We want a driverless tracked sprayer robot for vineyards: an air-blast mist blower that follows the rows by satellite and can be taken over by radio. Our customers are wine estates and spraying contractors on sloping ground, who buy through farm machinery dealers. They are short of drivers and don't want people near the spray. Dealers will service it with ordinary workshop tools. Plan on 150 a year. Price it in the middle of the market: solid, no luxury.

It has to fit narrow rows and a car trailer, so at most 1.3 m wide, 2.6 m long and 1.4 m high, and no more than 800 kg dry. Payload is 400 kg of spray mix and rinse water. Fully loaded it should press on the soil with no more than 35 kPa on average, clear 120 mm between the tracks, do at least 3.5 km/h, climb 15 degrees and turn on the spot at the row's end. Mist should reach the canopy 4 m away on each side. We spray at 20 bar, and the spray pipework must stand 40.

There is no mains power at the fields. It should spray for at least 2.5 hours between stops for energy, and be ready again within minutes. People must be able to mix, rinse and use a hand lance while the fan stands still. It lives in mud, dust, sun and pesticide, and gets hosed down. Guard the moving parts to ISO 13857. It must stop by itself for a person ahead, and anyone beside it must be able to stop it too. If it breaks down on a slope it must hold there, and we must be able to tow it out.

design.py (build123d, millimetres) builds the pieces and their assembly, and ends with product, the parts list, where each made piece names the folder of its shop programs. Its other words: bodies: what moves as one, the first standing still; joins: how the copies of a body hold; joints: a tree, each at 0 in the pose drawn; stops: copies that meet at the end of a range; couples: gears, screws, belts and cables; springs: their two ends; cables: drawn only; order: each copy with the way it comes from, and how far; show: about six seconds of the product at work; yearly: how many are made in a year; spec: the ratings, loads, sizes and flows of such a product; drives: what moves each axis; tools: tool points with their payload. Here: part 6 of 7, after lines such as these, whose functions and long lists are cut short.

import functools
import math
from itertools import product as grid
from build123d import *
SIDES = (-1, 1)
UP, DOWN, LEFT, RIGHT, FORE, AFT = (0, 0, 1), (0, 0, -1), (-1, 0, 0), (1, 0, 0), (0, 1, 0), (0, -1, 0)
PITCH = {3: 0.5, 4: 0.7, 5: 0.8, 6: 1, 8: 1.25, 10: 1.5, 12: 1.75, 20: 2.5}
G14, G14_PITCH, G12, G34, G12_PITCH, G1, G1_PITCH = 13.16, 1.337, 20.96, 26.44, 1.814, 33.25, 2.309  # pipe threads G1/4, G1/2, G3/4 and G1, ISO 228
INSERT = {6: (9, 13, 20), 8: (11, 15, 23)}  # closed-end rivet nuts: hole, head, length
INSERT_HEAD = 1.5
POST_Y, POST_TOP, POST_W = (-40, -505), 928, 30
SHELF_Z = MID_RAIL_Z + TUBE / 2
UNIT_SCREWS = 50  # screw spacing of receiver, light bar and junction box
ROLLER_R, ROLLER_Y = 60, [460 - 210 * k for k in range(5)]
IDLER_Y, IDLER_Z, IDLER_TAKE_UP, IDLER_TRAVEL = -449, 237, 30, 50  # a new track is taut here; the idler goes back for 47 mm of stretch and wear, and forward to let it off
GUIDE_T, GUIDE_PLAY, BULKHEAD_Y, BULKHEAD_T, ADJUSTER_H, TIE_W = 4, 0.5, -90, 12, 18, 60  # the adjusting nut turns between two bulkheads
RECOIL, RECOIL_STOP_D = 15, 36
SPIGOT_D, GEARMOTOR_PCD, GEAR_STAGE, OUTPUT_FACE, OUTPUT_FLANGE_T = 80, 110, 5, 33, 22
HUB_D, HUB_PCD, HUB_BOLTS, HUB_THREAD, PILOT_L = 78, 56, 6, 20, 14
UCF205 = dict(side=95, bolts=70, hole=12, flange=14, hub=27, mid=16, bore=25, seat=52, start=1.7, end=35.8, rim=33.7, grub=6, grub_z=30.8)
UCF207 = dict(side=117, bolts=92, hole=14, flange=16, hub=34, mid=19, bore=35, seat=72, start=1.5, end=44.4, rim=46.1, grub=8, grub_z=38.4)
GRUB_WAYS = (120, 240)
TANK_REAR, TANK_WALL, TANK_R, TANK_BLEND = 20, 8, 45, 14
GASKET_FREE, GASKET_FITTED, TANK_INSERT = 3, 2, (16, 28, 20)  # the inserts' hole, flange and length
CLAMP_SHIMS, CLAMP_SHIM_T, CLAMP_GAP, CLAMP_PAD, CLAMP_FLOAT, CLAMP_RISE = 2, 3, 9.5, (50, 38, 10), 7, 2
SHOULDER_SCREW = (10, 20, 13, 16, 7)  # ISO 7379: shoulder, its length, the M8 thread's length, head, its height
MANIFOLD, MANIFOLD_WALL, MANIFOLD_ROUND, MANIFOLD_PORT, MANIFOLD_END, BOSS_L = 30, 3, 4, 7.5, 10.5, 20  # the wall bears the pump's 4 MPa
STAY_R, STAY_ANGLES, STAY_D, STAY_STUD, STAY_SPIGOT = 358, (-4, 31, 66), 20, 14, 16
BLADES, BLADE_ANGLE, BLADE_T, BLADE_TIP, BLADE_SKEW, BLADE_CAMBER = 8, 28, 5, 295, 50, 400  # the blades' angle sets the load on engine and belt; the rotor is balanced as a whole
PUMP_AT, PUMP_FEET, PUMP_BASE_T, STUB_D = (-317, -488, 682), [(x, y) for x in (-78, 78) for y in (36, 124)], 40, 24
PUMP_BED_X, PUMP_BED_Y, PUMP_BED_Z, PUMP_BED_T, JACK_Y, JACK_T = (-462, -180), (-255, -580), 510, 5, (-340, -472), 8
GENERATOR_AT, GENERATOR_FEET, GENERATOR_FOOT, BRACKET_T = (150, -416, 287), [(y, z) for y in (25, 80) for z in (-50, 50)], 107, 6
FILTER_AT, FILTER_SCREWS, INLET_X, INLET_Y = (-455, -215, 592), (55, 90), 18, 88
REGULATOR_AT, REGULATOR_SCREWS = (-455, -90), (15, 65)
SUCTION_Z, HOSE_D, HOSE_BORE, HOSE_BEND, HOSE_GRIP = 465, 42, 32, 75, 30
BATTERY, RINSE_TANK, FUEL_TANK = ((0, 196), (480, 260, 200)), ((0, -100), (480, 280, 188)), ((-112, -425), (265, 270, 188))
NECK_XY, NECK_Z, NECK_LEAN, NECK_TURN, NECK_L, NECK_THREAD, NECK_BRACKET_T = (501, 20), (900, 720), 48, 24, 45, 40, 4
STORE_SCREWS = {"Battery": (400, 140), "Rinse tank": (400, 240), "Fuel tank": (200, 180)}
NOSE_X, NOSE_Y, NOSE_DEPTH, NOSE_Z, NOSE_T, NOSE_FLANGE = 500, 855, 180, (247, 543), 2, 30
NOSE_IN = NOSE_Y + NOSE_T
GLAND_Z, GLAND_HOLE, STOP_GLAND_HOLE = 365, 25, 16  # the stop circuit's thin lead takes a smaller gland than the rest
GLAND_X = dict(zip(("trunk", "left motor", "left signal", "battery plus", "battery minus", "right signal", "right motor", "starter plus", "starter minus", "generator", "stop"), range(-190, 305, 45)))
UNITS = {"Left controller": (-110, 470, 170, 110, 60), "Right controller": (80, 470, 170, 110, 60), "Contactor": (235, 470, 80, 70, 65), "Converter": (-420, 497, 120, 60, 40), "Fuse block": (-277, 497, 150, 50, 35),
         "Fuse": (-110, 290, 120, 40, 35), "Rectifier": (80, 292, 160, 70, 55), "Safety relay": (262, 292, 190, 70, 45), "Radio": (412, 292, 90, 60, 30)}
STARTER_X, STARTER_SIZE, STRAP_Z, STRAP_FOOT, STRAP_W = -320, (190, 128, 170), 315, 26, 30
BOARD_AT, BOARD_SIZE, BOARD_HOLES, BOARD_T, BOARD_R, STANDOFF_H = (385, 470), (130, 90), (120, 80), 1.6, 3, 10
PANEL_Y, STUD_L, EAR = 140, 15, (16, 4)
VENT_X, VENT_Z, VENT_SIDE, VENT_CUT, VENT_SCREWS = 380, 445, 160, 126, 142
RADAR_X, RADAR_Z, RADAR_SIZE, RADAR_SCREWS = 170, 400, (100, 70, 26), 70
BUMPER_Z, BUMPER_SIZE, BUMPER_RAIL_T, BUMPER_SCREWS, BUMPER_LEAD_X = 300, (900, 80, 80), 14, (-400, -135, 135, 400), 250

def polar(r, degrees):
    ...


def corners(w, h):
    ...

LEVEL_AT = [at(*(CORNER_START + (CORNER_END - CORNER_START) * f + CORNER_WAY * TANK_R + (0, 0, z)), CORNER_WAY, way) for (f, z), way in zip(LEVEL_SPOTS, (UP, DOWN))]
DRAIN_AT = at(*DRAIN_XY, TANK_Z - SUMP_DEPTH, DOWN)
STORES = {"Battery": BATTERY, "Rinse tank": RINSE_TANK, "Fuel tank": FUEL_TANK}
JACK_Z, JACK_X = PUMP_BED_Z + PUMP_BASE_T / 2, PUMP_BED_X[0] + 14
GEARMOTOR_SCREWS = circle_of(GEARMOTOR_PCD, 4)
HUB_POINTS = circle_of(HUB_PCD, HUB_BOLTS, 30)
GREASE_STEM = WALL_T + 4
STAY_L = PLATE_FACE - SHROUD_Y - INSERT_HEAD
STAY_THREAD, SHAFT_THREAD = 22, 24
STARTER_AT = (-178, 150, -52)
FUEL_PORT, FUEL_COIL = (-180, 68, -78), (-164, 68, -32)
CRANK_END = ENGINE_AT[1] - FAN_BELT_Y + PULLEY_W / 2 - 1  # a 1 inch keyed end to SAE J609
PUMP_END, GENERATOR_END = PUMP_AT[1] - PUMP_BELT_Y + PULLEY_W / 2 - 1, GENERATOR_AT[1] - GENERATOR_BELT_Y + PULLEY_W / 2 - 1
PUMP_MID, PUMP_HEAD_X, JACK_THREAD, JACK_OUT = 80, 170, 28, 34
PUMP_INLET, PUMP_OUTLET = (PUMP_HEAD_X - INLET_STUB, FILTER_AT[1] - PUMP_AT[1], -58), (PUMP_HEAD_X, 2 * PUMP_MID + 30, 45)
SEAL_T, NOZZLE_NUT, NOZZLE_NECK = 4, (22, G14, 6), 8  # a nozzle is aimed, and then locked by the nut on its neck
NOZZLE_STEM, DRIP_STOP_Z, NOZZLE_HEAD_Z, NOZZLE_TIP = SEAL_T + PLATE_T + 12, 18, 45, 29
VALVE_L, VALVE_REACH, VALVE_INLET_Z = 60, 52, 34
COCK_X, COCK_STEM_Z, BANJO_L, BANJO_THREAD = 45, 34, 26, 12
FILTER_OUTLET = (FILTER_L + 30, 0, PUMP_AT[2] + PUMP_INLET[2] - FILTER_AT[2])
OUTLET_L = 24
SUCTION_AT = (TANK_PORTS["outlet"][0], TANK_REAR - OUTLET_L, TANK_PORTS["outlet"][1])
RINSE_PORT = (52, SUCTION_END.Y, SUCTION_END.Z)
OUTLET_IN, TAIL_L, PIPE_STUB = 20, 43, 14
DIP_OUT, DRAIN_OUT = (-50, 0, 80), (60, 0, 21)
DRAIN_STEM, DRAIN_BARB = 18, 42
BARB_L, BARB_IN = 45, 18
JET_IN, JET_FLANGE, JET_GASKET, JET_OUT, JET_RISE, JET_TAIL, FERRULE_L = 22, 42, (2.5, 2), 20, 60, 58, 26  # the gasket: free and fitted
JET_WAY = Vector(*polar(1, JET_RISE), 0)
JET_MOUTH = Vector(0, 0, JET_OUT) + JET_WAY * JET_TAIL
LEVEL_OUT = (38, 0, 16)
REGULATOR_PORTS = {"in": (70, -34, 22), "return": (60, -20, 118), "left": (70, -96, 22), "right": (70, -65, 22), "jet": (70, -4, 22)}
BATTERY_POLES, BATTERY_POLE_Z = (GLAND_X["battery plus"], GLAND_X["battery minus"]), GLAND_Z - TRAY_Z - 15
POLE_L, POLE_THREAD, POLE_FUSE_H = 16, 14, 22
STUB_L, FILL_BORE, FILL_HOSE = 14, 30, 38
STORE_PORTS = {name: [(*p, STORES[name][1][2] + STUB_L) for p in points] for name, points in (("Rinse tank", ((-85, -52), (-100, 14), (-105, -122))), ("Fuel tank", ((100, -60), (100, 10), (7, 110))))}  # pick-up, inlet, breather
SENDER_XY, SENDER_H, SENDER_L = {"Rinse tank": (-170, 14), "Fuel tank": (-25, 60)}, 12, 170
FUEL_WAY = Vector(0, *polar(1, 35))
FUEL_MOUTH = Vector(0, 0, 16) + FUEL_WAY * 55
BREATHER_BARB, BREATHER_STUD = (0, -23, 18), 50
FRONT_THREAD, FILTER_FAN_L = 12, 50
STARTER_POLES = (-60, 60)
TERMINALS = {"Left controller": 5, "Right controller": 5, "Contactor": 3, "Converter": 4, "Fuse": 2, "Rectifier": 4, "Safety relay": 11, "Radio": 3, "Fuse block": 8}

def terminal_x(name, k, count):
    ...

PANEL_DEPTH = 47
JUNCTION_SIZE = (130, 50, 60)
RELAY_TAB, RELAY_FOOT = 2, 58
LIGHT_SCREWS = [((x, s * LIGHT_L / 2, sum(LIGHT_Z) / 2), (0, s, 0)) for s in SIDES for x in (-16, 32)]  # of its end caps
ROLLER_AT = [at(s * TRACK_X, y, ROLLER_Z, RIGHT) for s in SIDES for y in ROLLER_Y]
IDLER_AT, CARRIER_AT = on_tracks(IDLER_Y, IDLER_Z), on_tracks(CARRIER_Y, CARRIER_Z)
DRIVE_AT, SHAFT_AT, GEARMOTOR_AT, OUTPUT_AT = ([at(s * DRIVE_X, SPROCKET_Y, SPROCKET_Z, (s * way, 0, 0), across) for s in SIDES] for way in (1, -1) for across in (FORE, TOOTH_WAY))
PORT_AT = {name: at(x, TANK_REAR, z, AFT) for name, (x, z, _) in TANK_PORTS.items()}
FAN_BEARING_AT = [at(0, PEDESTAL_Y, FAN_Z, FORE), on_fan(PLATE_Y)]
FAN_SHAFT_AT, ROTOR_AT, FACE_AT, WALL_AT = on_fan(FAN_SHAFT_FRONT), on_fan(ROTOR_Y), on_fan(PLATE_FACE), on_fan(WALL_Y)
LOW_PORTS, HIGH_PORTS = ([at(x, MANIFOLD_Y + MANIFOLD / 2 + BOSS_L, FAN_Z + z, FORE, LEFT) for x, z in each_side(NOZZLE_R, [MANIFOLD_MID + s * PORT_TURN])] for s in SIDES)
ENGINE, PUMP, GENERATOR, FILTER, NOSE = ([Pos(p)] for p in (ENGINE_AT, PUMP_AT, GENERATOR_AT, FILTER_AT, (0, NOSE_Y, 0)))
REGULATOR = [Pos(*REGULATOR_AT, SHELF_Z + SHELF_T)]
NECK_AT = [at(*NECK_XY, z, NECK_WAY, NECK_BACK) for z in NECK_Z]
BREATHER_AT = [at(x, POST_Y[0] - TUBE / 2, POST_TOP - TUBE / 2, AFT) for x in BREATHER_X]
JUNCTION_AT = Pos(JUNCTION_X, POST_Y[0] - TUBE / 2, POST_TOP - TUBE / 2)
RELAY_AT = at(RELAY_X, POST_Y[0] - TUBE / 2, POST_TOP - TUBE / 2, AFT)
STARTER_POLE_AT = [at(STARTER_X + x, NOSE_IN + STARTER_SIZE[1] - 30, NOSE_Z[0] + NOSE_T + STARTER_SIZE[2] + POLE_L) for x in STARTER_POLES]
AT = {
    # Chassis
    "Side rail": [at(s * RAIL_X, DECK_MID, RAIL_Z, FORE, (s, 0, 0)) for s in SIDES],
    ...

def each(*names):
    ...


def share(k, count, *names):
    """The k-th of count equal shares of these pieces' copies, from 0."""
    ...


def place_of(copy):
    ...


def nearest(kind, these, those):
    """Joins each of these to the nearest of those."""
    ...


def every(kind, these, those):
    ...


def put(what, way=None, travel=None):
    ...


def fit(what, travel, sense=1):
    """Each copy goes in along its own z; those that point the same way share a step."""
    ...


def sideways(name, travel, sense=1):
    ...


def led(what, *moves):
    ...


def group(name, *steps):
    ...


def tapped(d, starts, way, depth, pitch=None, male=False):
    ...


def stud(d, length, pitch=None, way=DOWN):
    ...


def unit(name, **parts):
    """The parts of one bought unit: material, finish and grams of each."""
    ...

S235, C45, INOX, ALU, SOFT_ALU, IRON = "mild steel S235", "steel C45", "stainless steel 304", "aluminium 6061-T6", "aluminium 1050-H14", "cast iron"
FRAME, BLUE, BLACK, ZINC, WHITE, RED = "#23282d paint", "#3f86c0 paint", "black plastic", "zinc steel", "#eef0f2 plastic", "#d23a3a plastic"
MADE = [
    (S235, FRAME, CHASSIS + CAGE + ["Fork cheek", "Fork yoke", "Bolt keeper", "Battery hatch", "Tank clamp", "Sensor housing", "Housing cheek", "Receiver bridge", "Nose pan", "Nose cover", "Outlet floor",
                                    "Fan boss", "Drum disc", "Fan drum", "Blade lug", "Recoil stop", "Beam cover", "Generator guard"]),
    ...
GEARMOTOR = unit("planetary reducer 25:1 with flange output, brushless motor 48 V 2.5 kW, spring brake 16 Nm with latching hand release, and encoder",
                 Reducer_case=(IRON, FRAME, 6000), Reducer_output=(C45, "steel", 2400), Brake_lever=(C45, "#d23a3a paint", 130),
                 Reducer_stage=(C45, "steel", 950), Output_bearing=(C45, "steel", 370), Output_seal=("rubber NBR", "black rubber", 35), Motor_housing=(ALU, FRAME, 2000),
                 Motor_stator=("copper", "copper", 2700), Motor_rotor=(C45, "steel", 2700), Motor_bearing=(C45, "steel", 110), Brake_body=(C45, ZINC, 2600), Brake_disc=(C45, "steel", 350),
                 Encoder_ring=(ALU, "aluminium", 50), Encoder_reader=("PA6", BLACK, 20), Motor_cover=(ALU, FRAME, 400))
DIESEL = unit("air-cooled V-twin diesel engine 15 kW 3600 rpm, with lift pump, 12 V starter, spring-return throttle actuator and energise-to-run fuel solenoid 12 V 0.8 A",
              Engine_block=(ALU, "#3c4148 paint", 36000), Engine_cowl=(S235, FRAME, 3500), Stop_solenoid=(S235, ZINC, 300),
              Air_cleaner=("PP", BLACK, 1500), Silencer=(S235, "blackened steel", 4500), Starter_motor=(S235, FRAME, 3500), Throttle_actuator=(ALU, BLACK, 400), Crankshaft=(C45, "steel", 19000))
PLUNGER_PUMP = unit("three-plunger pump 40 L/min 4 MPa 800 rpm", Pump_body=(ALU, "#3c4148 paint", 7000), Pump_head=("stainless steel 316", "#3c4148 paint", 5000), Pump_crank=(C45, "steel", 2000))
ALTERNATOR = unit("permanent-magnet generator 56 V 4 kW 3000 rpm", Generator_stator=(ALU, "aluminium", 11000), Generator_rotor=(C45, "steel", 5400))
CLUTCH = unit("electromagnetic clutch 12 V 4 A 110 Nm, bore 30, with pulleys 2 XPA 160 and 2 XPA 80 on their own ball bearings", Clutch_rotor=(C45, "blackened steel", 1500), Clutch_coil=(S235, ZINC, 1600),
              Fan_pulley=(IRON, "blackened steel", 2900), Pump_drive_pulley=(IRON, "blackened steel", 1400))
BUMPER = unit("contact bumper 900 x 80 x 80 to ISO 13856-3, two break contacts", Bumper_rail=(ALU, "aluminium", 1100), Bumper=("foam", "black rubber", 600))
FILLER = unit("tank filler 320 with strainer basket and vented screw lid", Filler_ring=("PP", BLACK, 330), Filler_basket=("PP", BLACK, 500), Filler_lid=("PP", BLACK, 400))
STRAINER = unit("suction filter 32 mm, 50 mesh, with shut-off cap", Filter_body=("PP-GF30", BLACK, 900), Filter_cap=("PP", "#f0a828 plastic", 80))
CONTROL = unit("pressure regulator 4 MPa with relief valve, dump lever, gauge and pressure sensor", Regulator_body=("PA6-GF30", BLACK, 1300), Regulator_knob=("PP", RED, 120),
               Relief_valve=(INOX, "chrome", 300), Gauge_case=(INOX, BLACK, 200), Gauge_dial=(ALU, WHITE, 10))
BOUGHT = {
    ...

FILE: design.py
    **unit("spring lock washer M10, DIN 127 B", End_lock=("spring steel", ZINC, 3)),
    **unit("V-pulley 2 XPA 100, bore 25.4", Crank_pulley=(IRON, "blackened steel", 1500)),
    **unit("V-pulley 2 XPA 125, bore 25.4", Engine_pulley=(IRON, "blackened steel", 2000)),
    **unit("V-pulley 2 XPA 280, bore 24", Pump_pulley=(IRON, "blackened steel", 5200)),
    **unit("V-pulley 2 XPA 118, bore 24", Generator_pulley=(IRON, "blackened steel", 1900)),
    **unit("banded V-belt 2 XPA 1007", Fan_belt=("rubber CR", "black rubber", 260)),
    **unit("banded V-belt 2 XPA 1232", Pump_belt=("rubber CR", "black rubber", 320)),
    **unit("banded V-belt 2 XPA 1060", Generator_belt=("rubber CR", "black rubber", 270)),
    **unit("lithium iron phosphate battery 48 V 100 Ah with protection board, thermistor and sunk handles", Battery=(S235, FRAME, 42000)),
    **unit("clean-water tank 23 L with dip tube", Rinse_tank=("HDPE", BLACK, 2200)),
    **unit("diesel tank 12 L with dip tube", Fuel_tank=("HDPE", BLACK, 1400)),
    **unit("swivel elbow M40 x 1.5 for 30 mm fuel hose", Fuel_inlet=("PA6", BLACK, 70)),
    **unit("spin-weld tank fitting G1", Tank_outlet=("HDPE", BLACK, 45)),
    **unit("spin-weld hose barb 19 with G1/2 socket", Tank_barb=("HDPE", BLACK, 24)),
    **unit("brass bulkhead elbow G3/4 with G1/2 socket and swaged hose tail, 4 MPa", Jet_barb=("brass CW617N", "brass", 210), Jet_ferrule=(INOX, "chrome", 20)),
    **unit("flat gasket 27 x 42 x 2.5", Jet_gasket=("rubber FKM", "black rubber", 4)),
    **unit("brass back nut G3/4", Jet_nut=("brass CW617N", "brass", 38)),
    **unit("drop pipe 20 on a swivel nipple G1/2", Return_pipe=("PP", BLACK, 70)),
    **unit("stainless venturi agitator 4 MPa, 2 mm jet, with drop pipe on a swivel nipple G1/2", Agitator=("stainless steel 316", "stainless steel", 480)),
    **unit("hydrostatic level sensor 12 V in a spin-weld boss", Level_sensor=("HDPE", BLACK, 60)),
    **unit("spin-weld sight-tube elbow", Level_elbow=("HDPE", BLACK, 20)),
    **unit("three-way suction valve G1", Suction_valve=("PP-GF30", BLACK, 550)),
    **unit("moulded hose elbow 32 mm, 90 degrees, wire-reinforced", Suction_hose=("rubber EPDM", "#c98f5e rubber", 120)),
    **unit("worm-drive hose clip 32-50", Hose_clip=(INOX, "stainless steel", 22)),
    **unit("double roll-over nozzle G1/4 with lock nut and drip stop, 1.2 mm ceramic discs", Nozzle_body=("brass CW617N", "brass", 200), Nozzle_nut=("brass CW617N", "brass", 14),
           Nozzle_cap=("PA6", BLACK, 5), Nozzle_collar=("PA6", BLACK, 3)),
    **unit("self-closing motor ball valve G1/2 12 V 4 MPa with line filter and live branch, left inlet", Left_valve=("brass CW617N", BLACK, 750)),
    **unit("self-closing motor ball valve G1/2 12 V 4 MPa with line filter and live branch, right inlet", Right_valve=("brass CW617N", BLACK, 750)),
    **unit("hexagon plug G1/2", Port_plug=("brass CW617N", "brass", 70)),
    **unit("ball cock 4 MPa for a hand lance, on a banjo", Lance_cock=("brass CW617N", "chrome", 230), Cock_handle=(ALU, "#d23a3a paint", 20)),
    **unit("banjo bolt G1/2 with two bonded seals", Cock_bolt=("brass CW617N", "brass", 110)),
    **unit("junction box IP67 with fused distributor", Junction_box=("PC", BLACK, 300)),
    **unit("ultrasonic canopy sensor M18 12 V", Canopy_sensor=("PBT-GF30", BLACK, 50)),
    **unit("lock nut M18 x 1", Sensor_nut=("PA6", BLACK, 2)),
    **unit("RTK satellite receiver with inertial unit, 12 V CAN", Receiver=("ASA", WHITE, 1100), Receiver_panel=("ASA", BLACK, 40)),
    **unit("LED warning light 12 V 12 W", Light_bar=(ALU, BLACK, 450), Light_lens=("PC", "#3b8fe0 plastic", 30)),
    **unit("radio aerial 868 MHz, M12 stud", Aerial=(INOX, "chrome", 40)),
    **unit("lock nut M12 x 1", Aerial_nut=(INOX, "stainless steel", 5)),
    **unit("brushless motor controller 48 V 120 A, CAN, with brake output", Motor_controller=(ALU, "aluminium", 1500)),
    **unit("main contactor 48 V 200 A with precharge, 12 V coil", Contactor=("PA6-GF30", BLACK, 550)),
    **unit("converter 48 V to 13.8 V 30 A", Converter=(ALU, "aluminium", 500)),
    **unit("fuse holder with 150 A fuse", Fuse=("PA6-GF30", BLACK, 150)),
    **unit("fuse block with fuses of 30, 15, 10 and 3 A", Fuse_block=("PA6-GF30", BLACK, 160)),
    **unit("battery pole fuse M8, 58 V 200 A", Pole_fuse=("PA6-GF30", BLACK, 50)),
    **unit("sealed starter relay 12 V 70 A with 40 A fuse, 80 ohm coil", Starter_relay=("PA6-GF30", BLACK, 80)),
    **unit("filter fan 12 V 12 W, 100 m3/h, IP55", Filter_fan=("ABS", BLACK, 550)),
    **unit("outlet filter 160, IP55", Outlet_filter=("ABS", BLACK, 180)),
    **unit("safety radar 60 GHz 12 V 3 W, PL d, 120 degrees, two safety outputs and CAN", Radar=("PBT-GF30", BLACK, 200)),
    **unit("self-adhesive edge seal of EPDM foam", Nose_seal=("foam", "black rubber", 30)),
    **unit("self-adhesive warning sign 100 x 150, hands and feet drawn into a track", Track_sign=("PC", "yellow plastic", 18)),
    **unit("regulated rectifier 56.4 V 70 A, CAN", Rectifier=(ALU, "aluminium", 950)),
    **unit("configurable two-channel safety relay 12 V with monitored reset and timed override, contacts 10 A", Safety_relay=("PA6", "yellow plastic", 350)),
    **unit("radio-control receiver 12 V, CAN, with stop contact", Radio=("ABS", BLACK, 180)),
    **unit("sealed lead battery 12 V 33 Ah", Starter_battery=("ABS", BLACK, 10000)),
    **unit("cable gland M25", Cable_gland=("PA6", BLACK, 22)),
    **unit("lock nut M25 x 1.5", Gland_nut=("PA6", BLACK, 3)),
    **unit("cable gland M16, for leads of 4 to 10 mm", Stop_gland=("PA6", BLACK, 9)),
    **unit("lock nut M16 x 1.5", Stop_gland_nut=("PA6", BLACK, 2)),
    **unit("emergency stop button 22 mm, two break contacts", Stop_button=("PA6", "yellow plastic", 60), Stop_head=("PA6", RED, 20)),
    **unit("two-pole battery isolator 48 V 200 A with removable key", Isolator=("PA6", BLACK, 160), Isolator_key=("PA6", RED, 20)),
    **unit("reset push button 22 mm, IP67, one make contact", Reset_button=("PA6", "#2f6fd0 plastic", 45)),
    **unit("spring-return key switch 22 mm, IP67, two make contacts", Override_switch=("PA6", BLACK, 70)),
    **unit("lock nut M22 x 1.5", Panel_nut=("PA6", BLACK, 3)),
}
THREADS = {
    **{name: tapped(d, [(0, 0, INSERT_HEAD)], DOWN, INSERT_HEAD + INSERT[d][2] - 2) for name, d in (("Shroud insert", 8), ("Guard insert", 6), ("Hood insert", 6), ("Screen insert", 6))},
    **{name: [thread for turn in GRUB_WAYS for thread in tapped(size["grub"], [(*polar(size["rim"] / 2, turn), size["grub_z"])], (*polar(-1, turn), 0), (size["rim"] - size["bore"]) / 2)]
       for name, size in (("Stub bearing ring", UCF205), ("Fan bearing ring", UCF207))},
    **{name: tapped(10, [(0, -end, 0)], FORE, SHAFT_THREAD + 4) for name, end in (("Crankshaft", CRANK_END), ("Pump crank", PUMP_END), ("Generator rotor", GENERATOR_END))},
    **{name: tapped(8, [(*p, 0) for p in corners(*spacing)], UP, 18) for name, spacing in STORE_SCREWS.items()},
    **{name: tapped(5, [(0, s * UNIT_SCREWS, 0) for s in SIDES], UP, 12) for name in ("Receiver", "Light bar")},
    **{name: tapped(5, [(*p, 0) for p in corners(VENT_SCREWS, VENT_SCREWS)], UP, FRONT_THREAD) for name in ("Filter fan", "Outlet filter")},
    "Radar": tapped(5, [(s * RADAR_SCREWS / 2, 0, 0) for s in SIDES], UP, FRONT_THREAD),
    "Bumper rail": tapped(5, [(x, 0, 0) for x in BUMPER_SCREWS], UP, FRONT_THREAD),
    "Starter battery": tapped(8, [(STARTER_POLES[0], STARTER_SIZE[1] - 30, STARTER_SIZE[2] + POLE_L)], DOWN, POLE_THREAD),
    "Pole fuse": stud(8, POLE_THREAD - 2),
    "Fuel inlet": stud(NECK_THREAD, STUB_L - 2, 1.5),
    "Grease point": stud(6, GREASE_STEM),

    **{name: stud(G12, 14, G12_PITCH) + tapped(G12, [(0, 0, VALVE_L)], DOWN, 14, G12_PITCH) for name in ("Left valve", "Right valve")},
    "Port plug": stud(G12, 12, G12_PITCH),
    "Cock bolt": tapped(G12, [(0, 0, 6 - BANJO_L)], DOWN, BANJO_THREAD + 6, G12_PITCH, male=True),
    **{name: stud(22, 20, 1.5) for name in ("Stop button", "Reset button", "Override switch")},
    "Isolator": stud(22, 11, 1.5, UP),
    **{name: tapped(d, [(0, 0, 0)], UP, height, pitch) for name, d, pitch, height in (("Sensor nut", 18, 1, 4), ("Aerial nut", 12, 1, 4), ("Gland nut", GLAND_HOLE, 1.5, 5), ("Panel nut", 22, 1.5, 6), ("Neck nut", NECK_THREAD, 1.5, 5),
                                                                                      ("Nozzle boss", G14, G14_PITCH, BOSS_L), ("Port boss", G12, G12_PITCH, BOSS_L), ("Nozzle nut", G14, G14_PITCH, NOZZLE_NUT[2]),
                                                                                      ("Drain nut", G34, G12_PITCH, 6), ("Jet nut", G34, G12_PITCH, 8), ("Adjusting nut", 20, PITCH[20], ADJUSTER_H), ("Stop gland nut", STOP_GLAND_HOLE, 1.5, 5))},
    "Reducer case": tapped(12, [(*p, 0) for p in GEARMOTOR_SCREWS], UP, 24),
    "Reducer output": tapped(10, [(*p, -OUTPUT_FACE) for p in HUB_POINTS], UP, HUB_THREAD),
    "Pump body": tapped(10, [(-100, y - PUMP_AT[1], JACK_Z - PUMP_AT[2]) for y in JACK_Y], RIGHT, JACK_THREAD),
    "Generator stator": tapped(8, [(GENERATOR_FOOT, *p) for p in GENERATOR_FEET], LEFT, 18),
    "Filter body": tapped(8, [(x, 0, SHELF_Z - FILTER_AT[2]) for x in FILTER_SCREWS], DOWN, 18),
    "Regulator body": tapped(8, [(0, -y, 0) for y in REGULATOR_SCREWS], UP, 15),
    "Junction box": tapped(5, [(s * UNIT_SCREWS, 0, 0) for s in SIDES], AFT, 14),
    "Tank outlet": tapped(G1, [(0, 0, OUTLET_L)], DOWN, OUTLET_L - 5, G1_PITCH) + tapped(G34, [(0, 0, -OUTLET_IN)], UP, OUTLET_IN + 2, G12_PITCH),
    **{name: stud(d, PIPE_STUB, G12_PITCH) for name, d in (("Dip elbow", G34), ("Outlet tail", G34), ("Return pipe", G12), ("Agitator", G12))},
    "Tank barb": tapped(G12, [(0, 0, -BARB_IN)], UP, PIPE_STUB + 2, G12_PITCH),
    "Jet barb": tapped(G12, [(0, 0, -JET_IN)], UP, PIPE_STUB + 2, G12_PITCH) + stud(G34, JET_IN, G12_PITCH),
    "Clamp screw": stud(8, SHOULDER_SCREW[2]),
    "Breather": stud(5, BREATHER_STUD),
    "Level sender": stud(G1, STUB_L - 2, G1_PITCH),
    "Drain elbow": tapped(G34, [(0, 0, -TANK_WALL)], UP, PIPE_STUB + 2, G12_PITCH),
    "Drain cock": stud(G34, DRAIN_STEM, G12_PITCH),
    "Tank insert": tapped(8, [(0, 0, INSERT_HEAD)], DOWN, INSERT_HEAD + TANK_INSERT[2] - 3),
    **{name: stud(NECK_THREAD, 18, 1.5) for name in ("Filler neck", "Water neck")},
    "Suction valve": stud(G1, 16, G1_PITCH, FORE),
    "Nozzle body": tapped(G14, [(0, 0, NOZZLE_NECK)], DOWN, NOZZLE_NECK + NOZZLE_STEM, G14_PITCH, male=True),
    "Canopy sensor": stud(18, 34, 1),
    "Aerial": stud(12, 10, 1),
    "Cable gland": stud(GLAND_HOLE, 10, 1.5),
    "Stop gland": stud(STOP_GLAND_HOLE, 10, 1.5),
    "Shroud stay": tapped(8, [(0, 0, STAY_L)], UP, STAY_STUD, male=True),
}
THREADS["Light bar"] += [thread for start, way in LIGHT_SCREWS for thread in tapped(5, [start], -Vector(way), 14)]
THREADS["Fuel tank"] += tapped(NECK_THREAD, STORE_PORTS["Fuel tank"][1:2], DOWN, STUB_L, 1.5)
for name, p in SENDER_XY.items():
    THREADS[name] += tapped(G1, [(*p, STORES[name][1][2])], DOWN, STUB_L, G1_PITCH)
THREADS["Battery"] += tapped(8, [(BATTERY_POLES[0], BATTERY[1][1] / 2 + POLE_L, BATTERY_POLE_Z)], AFT, POLE_THREAD)
PIECES = {**{name: {"folder": name.lower().replace(" ", "_"), "material": material, "finish": finish} for material, finish, names in MADE for name in names}, **BOUGHT}
for name, threads in THREADS.items():
    PIECES[name]["threads"] = threads
PIECES["Suction hose"]["tube"] = HOSE_D
PIECES["Tank clamp"]["material"] = "structural steel S355"

HANDS = ("left", "right")
WHEELS = {"Roller": "Roller", "Carrier": "Carrier wheel", "Idler": "Idler"}
ROLLER_NAMES = [f"{hand} roller {k + 1}" for hand in HANDS for k in range(len(ROLLER_Y))]
SHAFT_END = ("End washer", "End lock", "End bolt")
BODIES = {
    "frame": each("Side rail"),
    **{name: share(k, len(ROLLER_AT), "Roller", "Roller outer ring", "Roller seal") for k, name in enumerate(ROLLER_NAMES)},
    **{f"{hand} {body}": share(k, 2, *names) for k, hand in enumerate(HANDS) for body, names in {
        "sprocket": ["Drive shaft", "Sprocket hub", "Sprocket", "Sprocket bolt", "Stub bearing ring", "Stub bearing grub", "Reducer output"],
        "first stage": ["Reducer stage"],
        "rotor": ["Motor rotor", "Brake disc", "Encoder ring"],
        "carrier": ["Carrier wheel", "Carrier outer ring", "Carrier seal"],
        "screw": ["Tension bolt", "Spring seat", "Preload nut"],
        "fork": ["Fork cheek", "Fork yoke", "Bolt keeper", "Recoil stop", "Recoil spring", "Idler axle", "Idler inner ring", "Idler cap", "Idler shim", "Idler bolt"],
        "idler": ["Idler", "Idler outer ring", "Idler seal"],
        "adjuster": ["Adjusting nut"]}.items()},
    "engine": each("Crankshaft", "Crank pulley", "Engine pulley") + share(2, 5, *SHAFT_END),
    "fan": each("Fan shaft", "Fan bearing ring", "Fan bearing grub", "Pulley key", "Rotor key", "Fan boss", "Drum disc", "Fan drum", "Blade lug", "Fan blade", "Blade clamp", "Blade screw", "Blade nut")
    + each("Clutch rotor", "Fan pulley", "Pump drive pulley") + share(0, 5, *SHAFT_END) + share(1, 5, *SHAFT_END),
    "pump": each("Pump crank", "Pump pulley") + share(3, 5, *SHAFT_END),
    "generator": each("Generator rotor", "Generator pulley") + share(4, 5, *SHAFT_END),
}


def hinge(name, place, axis=LEFT, on="frame", **more):
    return {"name": name, "type": "hinge", "on": on, "moves": name, "at": list(place.position), "axis": axis, **more}


IDLER_RANGE = [-IDLER_TAKE_UP, IDLER_TRAVEL]
JOINTS = [
    *[hinge(name, place) for name, place in zip(ROLLER_NAMES, ROLLER_AT)],
    *[joint for k, hand in enumerate(HANDS) for joint in (
        *[hinge(f"{hand} {name}", DRIVE_AT[k]) for name in ("sprocket", "first stage", "rotor")],
        hinge(f"{hand} carrier", CARRIER_AT[k]),
        hinge(f"{hand} adjuster", AT["Adjusting nut"][k], AFT, range=[360 * v / PITCH[20] for v in IDLER_RANGE]),
        {"name": f"{hand} screw", "type": "slide", "on": "frame", "moves": f"{hand} screw", "at": list(IDLER_AT[k].position), "axis": AFT, "range": [-v for v in IDLER_RANGE[::-1]]},
        {"name": f"{hand} fork", "type": "slide", "on": f"{hand} screw", "moves": f"{hand} fork", "at": list(IDLER_AT[k].position), "axis": FORE, "range": [0, RECOIL]},  # it recoils from a stone in the track
        hinge(f"{hand} idler", IDLER_AT[k], on=f"{hand} fork"))],
    # They all turn anticlockwise as seen from behind
    hinge("engine", ENGINE[0], AFT), hinge("fan", FAN_SHAFT_AT, AFT), hinge("pump", PUMP[0], AFT), hinge("generator", GENERATOR[0], AFT),
]
COUPLES = [
    *[couple for k, hand in enumerate(HANDS) for n in [k + 1] for couple in (
        {"follows": f"{hand} first stage", "drive": f"{hand} sprocket", "ratio": GEAR_STAGE, "between": [f"Reducer stage-{n}", f"Reducer output-{n}"], "unit": True},
        {"follows": f"{hand} rotor", "drive": f"{hand} first stage", "ratio": GEAR_STAGE, "between": [f"Motor rotor-{n}", f"Reducer stage-{n}"], "unit": True},
        {"follows": f"{hand} screw", "drive": f"{hand} adjuster", "ratio": -PITCH[20] / 360, "between": [f"Tension bolt-{n}", f"Adjusting nut-{n}"]},
        {"follows": f"{hand} idler", "drive": f"{hand} sprocket", "between": [f"Idler-{n}", f"Sprocket-{n}"], "belt": f"Track-{n}"},
        {"follows": f"{hand} carrier", "drive": f"{hand} sprocket", "between": [f"Carrier wheel-{n}", f"Sprocket-{n}"], "belt": f"Track-{n}"},
        *[{"follows": name, "drive": f"{hand} sprocket", "between": [roller, f"Sprocket-{n}"], "belt": f"Track-{n}"} for name, roller in zip(ROLLER_NAMES, each("Roller")) if hand in name])],
    {"follows": "fan", "drive": "engine", "between": ["Fan pulley-1", "Engine pulley-1"], "belt": "Fan belt-1"},
    {"follows": "pump", "drive": "fan", "between": ["Pump pulley-1", "Pump drive pulley-1"], "belt": "Pump belt-1"},  # from the clutch's free side, so that it runs whenever the engine does
    {"follows": "generator", "drive": "engine", "between": ["Generator pulley-1", "Crank pulley-1"], "belt": "Generator belt-1"},
]

JOINS = [
    # MAG fillet welds
    *every("weld", "Axle beam", "Track beam"), *nearest("weld", "Leg", "Axle beam"), *nearest("weld", "Leg", "Cross member"), *every("weld", "Belly tray", each("Axle beam", "Low rail")),
    *every("weld", "Rear leg", each("Low rail", "Rear rail")), *nearest("weld", "Rear leg", "Arm rail"), *nearest("weld", "Towing eye", "Rear leg"), *every("weld", "Side rail", each("Cross member", "Front rail", "Rear rail")),
    *[[sleeve, f"Side rail-{1 + (way.X > 0)}" if abs(way.X) > 0.5 else "Front rail-1", "weld"] for sleeve in each("Rail sleeve") for way in [place_of(sleeve).z_axis.direction]],
    *nearest("weld", "Fan arm", "Arm rail"), *nearest("weld", "Shroud pad", "Fan arm"), *every("weld", "Wall brace", each("Rear rail", "Fan wall")),
    *every("weld", "Pedestal", ["Wall brace-1", "Wall brace-2", "Fan wall-1"]), *every("weld", "Tank floor", each("Side rail", "Front rail", "Floor bearer")),
    *every("weld", "Floor bearer", each("Cross member")[:2]), *every("weld", "Generator bracket", each("Belly tray", "Engine bed")), *every("weld", "Neck bracket", "Screen post-1"),
    *every("weld", each("Engine bed", "Pump bed"), ["Rear rail-1", "Cross member-3"]), *every("weld", "Engine bed", "Cross member-2"), *every("weld", "Jack bar", "Pump bed"),
    *[[copy, f"Nose hanger-{k + 1}", "weld"] for k in range(2) for copy in share(k, 2, "Side rail", "Hanger nut")],
    *nearest("weld", each("Motor arm", "Bearing arm", "Fork guide", "Bulkhead", "Carrier foot"), "Track beam"), *nearest("weld", "Carrier bracket", "Carrier foot"),
    *nearest("weld", "Bulkhead", "Fork guide"), *nearest("weld", each("Fork cheek", "Bolt keeper", "Recoil stop"), "Fork yoke"),
    *nearest("weld", "Axle stub", "Track beam"), *every("weld", "Coil post", "Pedestal"), *every("weld", "Drain bracket", "Front rail"), *every("weld", "Tank floor", "Cross member-4"),
    *[join for those in ("Sill", "Top rail", each("Front header", "Rear header")) for join in nearest("weld", each("Post", "Screen post"), those)],
    *every("weld", "Mid rail", ["Post-1", "Inner post-1", "Valve shelf-1"]), *every("weld", "Inner post", "Front header"),
    *every("weld", "Drum disc", each("Fan boss", "Fan drum")), *every("weld", "Blade lug", "Fan drum"),
    # TIG welds
    *every("weld", each("Hood gable", "Stack collar"), "Hood"), *every("weld", "Housing cheek", "Sensor housing"), *every("weld", "Guard spoke", each("Guard coil", "Guard disc")),
    *every("weld", "Grille spoke", each("Grille coil", "Grille ring")),
    *[[copy, f"Manifold-{k + 1}", "weld"] for k in range(2) for copy in share(k, 2, "Manifold cap", "Nozzle boss", "Port boss", "Screw boss")],
    # Spin welds; the elbows are stopped at their angle
    *every("weld", each("Tank outlet", "Drain elbow", "Tank barb", "Level sensor", "Level elbow", "Tank insert"), "Tank"),
    *every("crimp", each("Shroud insert", "Guard insert"), "Shroud"), *nearest("crimp", "Hood insert", "Top rail"),
    *nearest("crimp", each("Screen insert")[:-2], "Screen post"), *every("crimp", each("Screen insert")[-2:], "Rear header"), *every("press", "Guard nut", "Generator guard"),
    *nearest("glue", "Clamp pad", "Tank clamp"), *every("rests", "Tank", "Tank floor"),
    *every("rests", "Battery hatch", each("Floor bearer") + each("Cross member")[:2]),
    *every("press", each("Clinch nut", "Standoff", "Unit stud", "Strap stud"), "Nose pan"), *every("glue", "Nose seal", "Nose pan"), *every("glue", "Track sign", "Nose cover"),
    *[[plug, bar, "press"] for n in (1, 2) for plug, bar in zip(share(n - 1, 2, "Tube plug"), (f"Arm rail-{n}", f"Arm rail-{n}", f"Fan arm-{n}", f"Rear leg-{n}", f"Top rail-{n}", f"Top rail-{n}"))],
    *[join for name, wheel in WHEELS.items() for join in nearest("press", each(f"{name} outer ring", f"{name} seal"), wheel)],
    *nearest("press", "Stop head", "Stop button"), *every("press", "Isolator key", "Isolator"), *every("press", "Cock handle", "Lance cock"), *every("glue", "Light lens", "Light bar"),
    *every("press", "Suction hose", each("Filter body", "Suction valve")), *every("clamp", "Hose clip", "Suction hose"),
]


def wheel_steps(name, k):
    """One bearing on the axle, the wheel over it, the other bearing, the seals, the caps."""
    count = len(AT[WHEELS[name]])
    first, second = zip(*(share(k, count, f"{name} {ring} ring") for ring in ("inner", "outer")))
    return put(f"{name} axle-{k + 1}") + put(list(first), LEFT, 60) + put(f"{WHEELS[name]}-{k + 1}", RIGHT, 180) + put(list(second), RIGHT, 60) + fit(share(k, count, f"{name} seal"), 40) + fit(share(k, count, f"{name} cap"), 40)


def track_steps(k):
    n, out, inward = k + 1, (SIDES[k], 0, 0), (-SIDES[k], 0, 0)
    own = functools.partial(share, k, 2)
    return [
        *group(f"fork {n}", put(own("Fork yoke")), put(own("Fork cheek")[0], LEFT, 30), put(own("Fork cheek")[1], RIGHT, 30), fit(own("Bolt keeper"), 160), fit(own("Recoil stop"), 30), fit(own("Tension bolt"), 440),
               *[put(own(name), FORE, 300) for name in ("Recoil spring", "Spring seat", "Preload nut")],
               group(f"idler {n}", wheel_steps("Idler", k)), put(f"@idler {n}", AFT, 160), put(own("Idler shim"), AFT, 160)),
        *put(own("Adjusting nut"), out, 160), *put(f"@fork {n}", AFT, 600), *fit(own("Idler bolt"), 50),
        *group(f"carrier {n}", wheel_steps("Carrier", k)), *led(f"@carrier {n}", (0, 90, 0), (SIDES[k] * 200, 0, 0)), *led(own("Carrier shim"), (0, 90, 0), (SIDES[k] * 200, 0, 0)), *fit(own("Carrier bolt"), 50),
        *[step for r in range(k * len(ROLLER_Y), n * len(ROLLER_Y)) for step in group(f"roller {r + 1}", wheel_steps("Roller", r)) + put(f"@roller {r + 1}", DOWN, 160)],
        *put(own("Roller shim"), DOWN, 160), *fit(own("Roller bolt"), 40),
        *[step for name in ("Beam cover", "Beam screw") for step in led(own(name), (0, 0, 20), (0, -70, 0), (SIDES[k] * 200, 0, 0))],
        *led(own(*GEARMOTOR), (inward[0] * 36, 0, 0), (0, 0, -300)), *[step for screw in own("Gearmotor screw")[::-1] for step in led(screw, (out[0] * 60, 0, 0), (0, 300, 0))],
        *[step for name in ("Sprocket hub", "Sprocket") for step in led(own(name), (0, 70, -70), (0, 300, 0))], *put(own("Drive shaft"), out, 260), *fit(own("Sprocket bolt"), 220),
        *put(own("Stub bearing housing", "Stub bearing ring"), out, 60), *fit(own("Stub bearing bolt"), 40), *fit(own("Stub bearing grub"), 20),
    ]


def under_deck(name, travel):
    """Nuts inside the deck's rails come in from outside, under the rail."""
    return [step for nut in each(name) for way in [place_of(nut).z_axis.direction] for step in led(nut, tuple(way * travel), (0, 0, -40), tuple(way * -200))]


def shaft_end_steps(k):
    return [step for name in SHAFT_END for step in fit(share(k, 5, name), 40)]


TOP_PLUGS = [plug for plug in each("Tube plug") if place_of(plug).position.Z > POST_TOP]
ORDER = [
    # The chassis is welded in a jig, and coated
    *put("Axle beam"), *sideways("Track beam", 100), *put("Axle stub", DOWN, 120), *put("Belly tray", UP, 100), *put("Leg", UP, 100), *put("Low rail", DOWN, 60), *sideways("Rear leg", 300), *sideways("Towing eye", 60),
    *put("Bulkhead", UP, 100), *put("Fork guide", UP, 100), *put("Carrier foot", UP, 100), *put("Carrier bracket", UP, 100), *put("Motor arm", FORE, 150), *sideways("Bearing arm", 40),
    *put("Cross member", UP, 60), *put("Rear rail", UP, 60), *sideways("Side rail", 60), *put("Front rail", FORE, 60), *fit("Rail sleeve", 60), *put("Floor bearer", UP, 60), *put("Generator bracket", UP, 300),
    *put("Arm rail", AFT, 60), *put("Fan arm", AFT, 60), *put("Shroud pad", UP, 60), *put("Wall brace", UP, 60), *put("Pedestal", UP, 60), *put("Coil post", UP, 300), *put("Fan wall", UP, 400), *put("Drain bracket", DOWN, 60),
    *put(each("Tank floor", "Engine bed", "Pump bed"), UP, 400), *put("Jack bar", UP, 400),
    *[step for k, s in enumerate(SIDES) for step in group(f"hanger {k + 1}", put(f"Nose hanger-{k + 1}"), fit(share(k, 2, "Hanger nut"), 120)) + put(f"@hanger {k + 1}", FORE, 120)],
    # Battery, small tanks and generator slide in from behind, over the belly tray; a hoist can lift the battery through its hatch as well
    *put("Battery", AFT, 1400), *[step for k, name in enumerate(SENDER_XY) for step in group(name.lower(), put(name), fit(f"Level sender-{k + 1}", 200)) + put(f"@{name.lower()}", AFT, 1100)],
    *group("generator", put(each(*ALTERNATOR)), fit("Generator pulley", 50), shaft_end_steps(4)), *put("@generator", AFT, 800), *fit("Generator washer", 30), *fit("Generator bolt", 40),
    *fit("Store bolt", 40), *fit("Pole fuse-1", 600), *put("Battery hatch", UP, 60),
    *track_steps(0), *track_steps(1),
    # Fan
    *put(share(0, 2, "Fan bearing housing", "Fan bearing ring"), UP, 500), *put(share(1, 2, "Fan bearing housing", "Fan bearing ring"), AFT, 300), *fit("Fan bearing bolt", 60),
    *[step for k, s in enumerate(SIDES) for nuts in [share(k, 2, "Fan bearing nut")] for nut in sorted(nuts, key=lambda c: place_of(c).position.Z) for step in led(nut, (0, s * 30, 0), (0, 0, 500))],
    *put("Fan shaft", AFT, 500), *fit(each("Pulley key", "Rotor key"), 30), *put(each(*CLUTCH), FORE, 130), *shaft_end_steps(0), *fit("Coil bolt", 140), *fit("Fan bearing grub", 15), *fit("Grease point", 40),
    *[step for k in range(2) for step in group(f"manifold {k + 1}", put(f"Manifold-{k + 1}"), *[fit(share(k, 2, name), 40) for name in ("Manifold cap", "Nozzle boss", "Port boss", "Screw boss")])],
    *group("nozzle plate", put("Nozzle plate"), put("@manifold 1", FORE, 60), put("@manifold 2", FORE, 60), fit("Plate screw", 40),
           put(each("Nozzle collar", "Nozzle nut", "Nozzle body", "Nozzle cap"), AFT, 40), fit(each("Port plug")[:2], 30)),
    *led("@nozzle plate", (0, -62, 0), (0, 0, 40), (0, -460, 0)),
    *[step for s, what in ((-1, "Left valve"), (1, "Right valve"), (-1, each("Lance cock", "Cock handle")), (1, "Port plug-3")) for step in led(what, (0, 16, 0), (s * 300, 0, 0))],
    *led("Cock bolt", (0, 42, 0), (0, 0, 45), (-300, 0, 0)),
    *put("Air cone", AFT, 320), *fit("Cone screw", 300), *put("Outlet floor", AFT, 320), *fit("Floor screw", 300),
    *group("rotor", put("Fan boss"), fit("Drum disc", 60), fit("Fan drum", 120), *[put(lug, tuple(place_of(lug).y_axis.direction), 60) for lug in each("Blade lug")],
           *[put(blade, tuple(place_of(blade).y_axis.direction), 80) for blade in each("Fan blade")],
           *[fit(share(k, BLADES, name), travel) for k in range(BLADES) for name, travel in (("Blade clamp", 10), ("Blade screw", 22), ("Blade nut", 12))]),
    *group("shroud", put("Shroud"), fit(each("Shroud insert", "Guard insert"), 40), group("grille", put("Grille coil"), put("Grille spoke", AFT, 30), put("Grille ring", AFT, 30)), put("@grille", FORE, 40),
           fit(share(1, 2, "Guard washer"), 40), fit(share(1, 2, "Guard screw"), 40), put("Shroud stay", FORE, 40)),
    *put("@shroud", AFT, 340), *fit("Stay bolt", 40), *fit("Pad bolt", 100), *put("@rotor", AFT, 320), *shaft_end_steps(1),
    *group("guard", put("Guard coil"), put("Guard spoke", FORE, 30), put("Guard disc", AFT, 30)), *put("@guard", AFT, 160), *fit(share(0, 2, "Guard washer"), 160), *fit(share(0, 2, "Guard screw"), 160),
    *sideways("Lashing lug", 60), *fit("Lashing bolt", 80), *fit("Lashing nut", 30),
    # Engine and pump
    *fit("Engine spacer", 60),
    *group("engine", put(each(*DIESEL)), fit("Crank pulley", 170), fit("Engine pulley", 120), shaft_end_steps(2)), *put("@engine", UP, 800),
    *[step for k, way in enumerate((-150, 60)) for step in led(share(k, 2, "Engine bolt"), (0, 0, 75), (way, 0, 0), (0, 0, 700))],
    *[step for name in ("Engine washer", "Engine nut") for step in led(share(0, 2, name), (0, 0, -22), (-100, 0, 0), (0, 0, 700)) + led(share(1, 2, name), (0, 0, -62), (200, 0, 0))],
    *group("pump", put(each(*PLUNGER_PUMP)), fit("Pump pulley", 50), shaft_end_steps(3)), *put("@pump", UP, 700), *fit("Fuel inlet", 800),
    *led(share(0, 2, "Pump bolt"), (0, 0, 62), (-300, 0, 0)), *led(share(1, 2, "Pump bolt"), (0, 0, 62), (-10, 0, 0), (0, 200, 0), (0, 0, 700)), *fit("Pump washer", 18), *fit("Pump nut", 18),
    # The belts are endless, and are laid over their pulleys with engine, generator and pump slid inward
    *[{"put": each(name), "in_place": "wound"} for name in ("Generator belt", "Pump belt", "Fan belt")],
    *group("generator guard", put("Generator guard"), fit("Guard nut", 240)), *led("@generator guard", (0, -110, 0), (0, 0, -100), (0, -600, 0)), *fit("Guard bolt", 40),
    # The tank's inner fittings go in through the filler
    *group("tank", put("Tank"), fit(each("Tank outlet", "Drain elbow", "Tank barb", "Level sensor", "Level elbow"), 120), fit("Tank insert", 40), fit("Jet gasket", 120), fit(each("Jet barb", "Jet ferrule"), 120),
           *[led(name, *moves, (0, 0, 700)) for name, *moves in (("Dip elbow", (0, 0, 150), (-50, -215, 0)), ("Jet nut", (0, 30, 0), (0, 0, 100), (376, 165, 0)), ("Agitator", (0, 30, 0), (0, 0, 100), (376, 110, 0)),
                                                                 ("Outlet tail", (0, 30, 0), (0, 0, 100), (300, 165, 0)), ("Return pipe", (0, 30, 0), (250, 140, 0)))],
           put("Filler gasket", UP, 20), put(each(*FILLER), UP, 220), fit("Filler screw", 40), put("Suction valve", AFT, 40)),
    *put("@tank", UP, 800), *[step for k in range(CLAMP_SHIMS) for step in fit(share(k, CLAMP_SHIMS, "Clamp shim"), 60)],
    *[step for k, clamp in enumerate(each("Tank clamp")) for step in group(f"clamp {k + 1}", put(clamp), fit(f"Clamp pad-{k + 1}", 20, -1)) + put(f"@clamp {k + 1}", tuple(place_of(clamp).z_axis.direction), 60)],
    *fit("Clamp screw", 50), *fit("Clamp bolt", 90), *under_deck("Clamp nut", 30), *fit("Drain cock", 100), *fit("Drain nut", 40),
    # The cage is lowered over them
    *group("cage", put("Front header"), put("Post-1", LEFT, 60), put("Screen post-1", RIGHT, 60), put("Top rail", UP, 60), put(["Post-2", "Screen post-2"], DOWN, 60), put("Rear header", DOWN, 520),
           put("Sill", DOWN, 60), put("Inner post", DOWN, 500), put("Mid rail", FORE, 60), put("Valve shelf", AFT, 600), put("Neck bracket", FORE, 60),
           fit(TOP_PLUGS, 20), fit(each("Water neck", "Filler neck"), 70), fit("Neck nut", 60),
           fit(each("Hood insert", "Screen insert"), 40), fit("Breather", 70), fit("Breather nut", 30), put("Junction box", DOWN, 500), fit("Junction screw", 70),
           put("Starter relay", DOWN, 500), fit("Relay screw", 70), fit("Relay nut", 30)),
    *put("@cage", UP, 800), *fit("Sill bolt", 80), *under_deck("Sill nut", 20), *fit([plug for plug in each("Tube plug") if plug not in TOP_PLUGS], 20), *fit("Jack nut", 120), *fit("Jack bolt", 120),
    *led("Hose clip-2", (-60, 0, 0), (0, 0, 40), (-300, 0, 0)),
    *group("filter", put(each(*STRAINER)), put("Hose clip-1", DOWN, 60), put("Suction hose", DOWN, 60)), *put("@filter", LEFT, 260), *fit("Filter bolt", 40),
    *led(each(*CONTROL), (0, -15, 0), (-300, 0, 0)), *fit("Regulator bolt", 30),
    *group("hood", put("Hood"), put("Hood gable", FORE, 90), put("Stack collar", UP, 60), put(each("Stop button", "Stop head"), FORE, 70), led(each("Panel nut")[:2], (0, -50, 0), (0, 0, -200)),
           group("sensor housing", put("Sensor housing"), put("Housing cheek", AFT, 30), fit("Canopy sensor", 50), put("Sensor nut", RIGHT, 160)),
           put("@sensor housing", UP, 140), fit("Housing screw", 30), fit("Housing nut", 20),
           group("bridge", put("Receiver bridge"), put(each("Receiver", "Receiver panel"), UP, 30), put(each("Light bar", "Light lens"), UP, 80), fit("Light screw", 60), fit("Roof screw", 40)),
           put("@bridge", UP, 40), fit("Bridge screw", 100), fit("Bridge nut", 220), fit("Aerial", 100), fit("Aerial nut", 220)),
    *put("Belt screen", RIGHT, 700), *fit("Screen screw", 40), *fit("Foot screw", 700), *put("@hood", UP, 300), *fit("Hood screw", 40),
    *group("nose box", put("Nose pan"), *[led(nut, tuple(place_of(nut).z_axis.direction * 10), (0, 200, 0)) for nut in each("Clinch nut")], fit(each("Standoff", "Unit stud", "Strap stud"), 20, -1),
           fit(each("Cable gland", "Stop gland"), 30), fit(each("Gland nut", "Stop gland nut"), 200), put(each("Motor controller", *list(UNITS)[2:]), FORE, 200), fit("Unit nut", 200), fit("Control board", 200), fit("Board screw", 200),
           put("Starter battery", FORE, 200), put("Battery strap", FORE, 200), fit("Strap nut", 200), led("Pole fuse-2", (0, 0, 20), (0, 200, 0)),
           led("Isolator", (0, 0, -30), (0, 200, 0)), fit("Panel nut-3", 30), fit("Isolator key", 30),
           fit(each("Reset button", "Override switch"), 60), led(each("Panel nut")[3:], (0, 0, -50), (0, 200, 0)), put("Nose seal", FORE, 200)),
    *put("@nose box", FORE, 80), *fit("Hanger bolt", 200),
    *group("nose cover", put("Nose cover"), fit("Track sign", 40), put(each("Outlet filter", "Filter fan", "Radar"), FORE, 70), put(each(*BUMPER), FORE, 40), fit("Front screw", 200)),
    *put("@nose cover", FORE, 200), *fit("Cover screw", 60),
    # The tracks are endless, and are levered over the wheels with the idlers run forward
    {"put": each("Track"), "in_place": "wound"},
]


def cable(d, finish, *points):
    """A cable or hose on the frame, straight between its points and bent round each to a little over three diameters."""
    points = [Vector(p) for p in points]
    ways = [(b - a).normalized() for a, b in zip(points, points[1:])]
    through = [(points[0], ways[0])]
    for p, a, b in zip(points[1:], ways, ways[1:]):
        reach = 3.3 * d * math.tan(math.radians(a.get_angle(b) / 2))
        through += [(p - a * reach, a), (p + b * reach, b)] if reach > 0.1 else []
    return {"d": d, "finish": finish, "through": [["frame", list(p), list(way)] for p, way in [*through, (points[-1], ways[-1])]]}


def terminal(name, k):
    x, z, _, _, depth = UNITS[name]
    return x + terminal_x(name, k, TERMINALS[name]), NOSE_IN + depth, z


def looped(a, b, depth):
    """From one terminal in the nose box to another, crossing at that depth before the rear wall."""
    return a, (a[0], NOSE_IN + depth, a[2]), (b[0], NOSE_IN + depth, b[2]), b


def entering(gland, end, depth):
    """From behind a gland, through it, to a terminal."""
    return looped((GLAND_X[gland], NOSE_Y - 70, GLAND_Z), end, depth)


def to_pole(k, depth, start, height):
    """On from a terminal or gland, and down onto a pole of the starter battery; its plus pole carries a fuse."""
    x, y, z = STARTER_POLE_AT[k].position
    end = z + POLE_FUSE_H * (k == 0)
    return start, (start[0], NOSE_IN + depth, start[2]), (x, NOSE_IN + depth, z + height), (x, y, (end + z + height) / 2), (x, y, end)


def to_tray_side(gland, s, z):
    """From beside the stores to behind a gland, over the gearmotor."""
    return (s * SIDE_RUN_X, 440, z), (GLAND_X[gland], 560, GLAND_Z)


def socket(x, z):
    """The mouth of a socket on the control board."""
    return BOARD_AT[0] - x, NOSE_Y + STANDOFF_H + BOARD_T + (12 if z > 0 else 10), BOARD_AT[1] + z

def under_switch(x, drop):
    """The last run of a lead, up to a switch in the nose box's roof."""
    return [(x, NOSE_Y + PANEL_Y, NOSE_Z[1] - PANEL_DEPTH - below) for below in (drop, 0)]


def on_junction(x, face, z=0):
    """A plug on the junction box's top, bottom or rear face."""
    _, d, h = JUNCTION_SIZE
    return (JUNCTION_AT * Pos(x, *{UP: (12 - d, h / 2), DOWN: (-d / 2, -h / 2), AFT: (-d, z)}[face])).position


def to_junction(x, z, *points):
    end = on_junction(x, AFT, z)
    return *points, end + Vector(0, -60, 0), end


def port(origin, offset):
    return (origin * Pos(offset)).position


SPRAY_RUN_X, WATER_RUN_Z, FUEL_RUN_Z, JET_RUN_X = (-70, -45), 560, (548, 495), -228
SIDE_RUN_X, HOSE_RUN_Z, PLUS, MINUS, POWER, LEAD = 257, 470, "red plastic", "black rubber", "orange plastic", "grey plastic"
OUTLET = {name: port(REGULATOR[0], offset) for name, offset in REGULATOR_PORTS.items()}
BARB = {name: port(place, (0, 0, BARB_L)) for name, place in PORT_AT.items()}
INLET = [port(place, (s * VALVE_REACH, 0, VALVE_INLET_Z)) for s, place in zip(SIDES, LOW_PORTS)]
ACTUATOR = [port(place, (0, 78, 30)) for place in LOW_PORTS]
PICK_UP, FILL, VENT = ({name: port(AT[name][0], ports[k]) for name, ports in STORE_PORTS.items()} for k in range(3))
WATER_NECK, FUEL_NECK = ([port(place, (0, 0, -NECK_L - run)) for run in (0, 65)] for place in NECK_AT)
JET, FUEL_VALVE = port(PORT_AT["jet"], JET_MOUTH), port(ENGINE[0], FUEL_PORT)
JET_KNEE = JET + Vector(JET_WAY.X, 0, JET_WAY.Y) * ((OUTLET["jet"].Z - JET.Z) / JET_WAY.Y)
SUCTION, DELIVERY, STRAINED, RINSE = port(PUMP[0], PUMP_INLET), port(PUMP[0], PUMP_OUTLET), port(FILTER[0], FILTER_OUTLET), port(Pos(SUCTION_AT), RINSE_PORT)
SIGHT = [port(place, LEVEL_OUT) for place in LEVEL_AT]
SOLENOID, STARTER_EARTH = port(ENGINE[0], Vector(STARTER_AT) + (-22, 70, 58)), port(ENGINE[0], Vector(STARTER_AT) + (-39, 48, 0))
SUMP, TAIL = port(AT["Dip elbow"][0], DIP_OUT), port(AT["Outlet tail"][0], (0, 0, TAIL_L))
DRAIN, DRAIN_COCK = port(DRAIN_AT, DRAIN_OUT), port(AT["Drain cock"][0], (0, 0, -DRAIN_BARB))
GREASE, NIPPLE = port(AT["Grease point"][0], (0, 0, -GREASE_STEM)), port(FAN_BEARING_AT[1], (0, UCF207["seat"] / 2 + 14, UCF207["mid"] + 3))
FUEL_FILL = port(AT["Fuel inlet"][0], FUEL_MOUTH)
FUEL_SLOPE = FUEL_FILL + FUEL_WAY * ((FUEL_RUN_Z[1] - FUEL_FILL.Z) / FUEL_WAY.Z)
RELAY_PLUG = [port(RELAY_AT, (x, -RELAY_FOOT, 18)) for x in (-10, 0, 10)]
# Liquid: sump > dip elbow > suction valve > filter > pump (40 L/min) > regulator (set to 2 MPa, relief at 4) > section valves > manifolds > twelve nozzles (26 L/min).
# The agitator takes 9 L/min, and the rest returns to the tank's floor. The pump runs with the engine, with or without the fan; when the pressure fails, the board stops the engine by its fuel solenoid.
# All hoses from the pump on, but the return, are 4 MPa spray hose with swaged ends. The small tanks' breather hoses rise all the way, and pass 40 L/min of air at 0.2 kPa.
# Hose ferrules, lugs, plugs and the ties that hold hoses and cables to the frame are not drawn
HOSES = [
    cable(32, MINUS, SUMP, (TAIL.X, SUMP.Y, SUMP.Z), TAIL + (0, 120, 0), TAIL),
    cable(24, MINUS, DRAIN, (300, DRAIN.Y, DRAIN.Z), (300, 640, 360), (300, DRAIN_COCK.Y, DRAIN_COCK.Z), DRAIN_COCK),
    cable(4, MINUS, GREASE, (0, NIPPLE.Y, GREASE.Z), NIPPLE),
    cable(38, MINUS, STRAINED, SUCTION),
    cable(20, MINUS, DELIVERY, DELIVERY + (0, 30, 0), (DELIVERY.X, OUTLET["in"].Y, 775), OUTLET["in"] + (60, 0, 0), OUTLET["in"]),
    cable(24, MINUS, OUTLET["return"], OUTLET["return"] + (37, -3.5, 15), (BARB["return"].X, -122, BARB["return"].Z), BARB["return"]),
    cable(14, MINUS, OUTLET["jet"], *[(JET_RUN_X, p.Y, p.Z) for p in (OUTLET["jet"], JET_KNEE)], JET_KNEE, JET),
    cable(18, MINUS, OUTLET["left"], *[(SPRAY_RUN_X[0], *p) for p in ((OUTLET["left"].Y, OUTLET["left"].Z), (OUTLET["left"].Y, HOSE_RUN_Z), (-300, HOSE_RUN_Z))], (-140, -480, HOSE_RUN_Z),
          (-140, INLET[0].Y, HOSE_RUN_Z), (-290, INLET[0].Y, INLET[0].Z), INLET[0]),
    cable(18, MINUS, OUTLET["right"], *[(SPRAY_RUN_X[1], *p) for p in ((OUTLET["right"].Y, OUTLET["right"].Z), (OUTLET["right"].Y, HOSE_RUN_Z), (-600, HOSE_RUN_Z))],
          (150, -600, HOSE_RUN_Z), (290, INLET[1].Y, INLET[1].Z), INLET[1]),
    cable(24, MINUS, RINSE, RINSE + (50, 0, 0), (PICK_UP["Rinse tank"].X, PICK_UP["Rinse tank"].Y, RINSE.Z), PICK_UP["Rinse tank"]),
    cable(10, MINUS, PICK_UP["Fuel tank"], PICK_UP["Fuel tank"] + (0, 0, 150), FUEL_VALVE - (60, 0, 0), FUEL_VALVE),  # feed and leak-off return in one sleeve
    cable(FILL_HOSE, MINUS, *WATER_NECK, (FILL["Rinse tank"].X, FILL["Rinse tank"].Y, WATER_RUN_Z), FILL["Rinse tank"]),
    cable(FILL_HOSE, MINUS, *FUEL_NECK, (FUEL_SLOPE.X, FUEL_NECK[1].Y, FUEL_RUN_Z[0]), FUEL_SLOPE, FUEL_FILL),
    *[cable(16, MINUS, start, (start.X, start.Y, 785), end - (0, 0, 50), end) for start, place in zip(VENT.values(), BREATHER_AT) for end in [port(place, BREATHER_BARB)]],
    cable(12, "clear", SIGHT[0], SIGHT[0] + (0, 0, 30), SIGHT[1] - (0, 0, 30), SIGHT[1]),
]
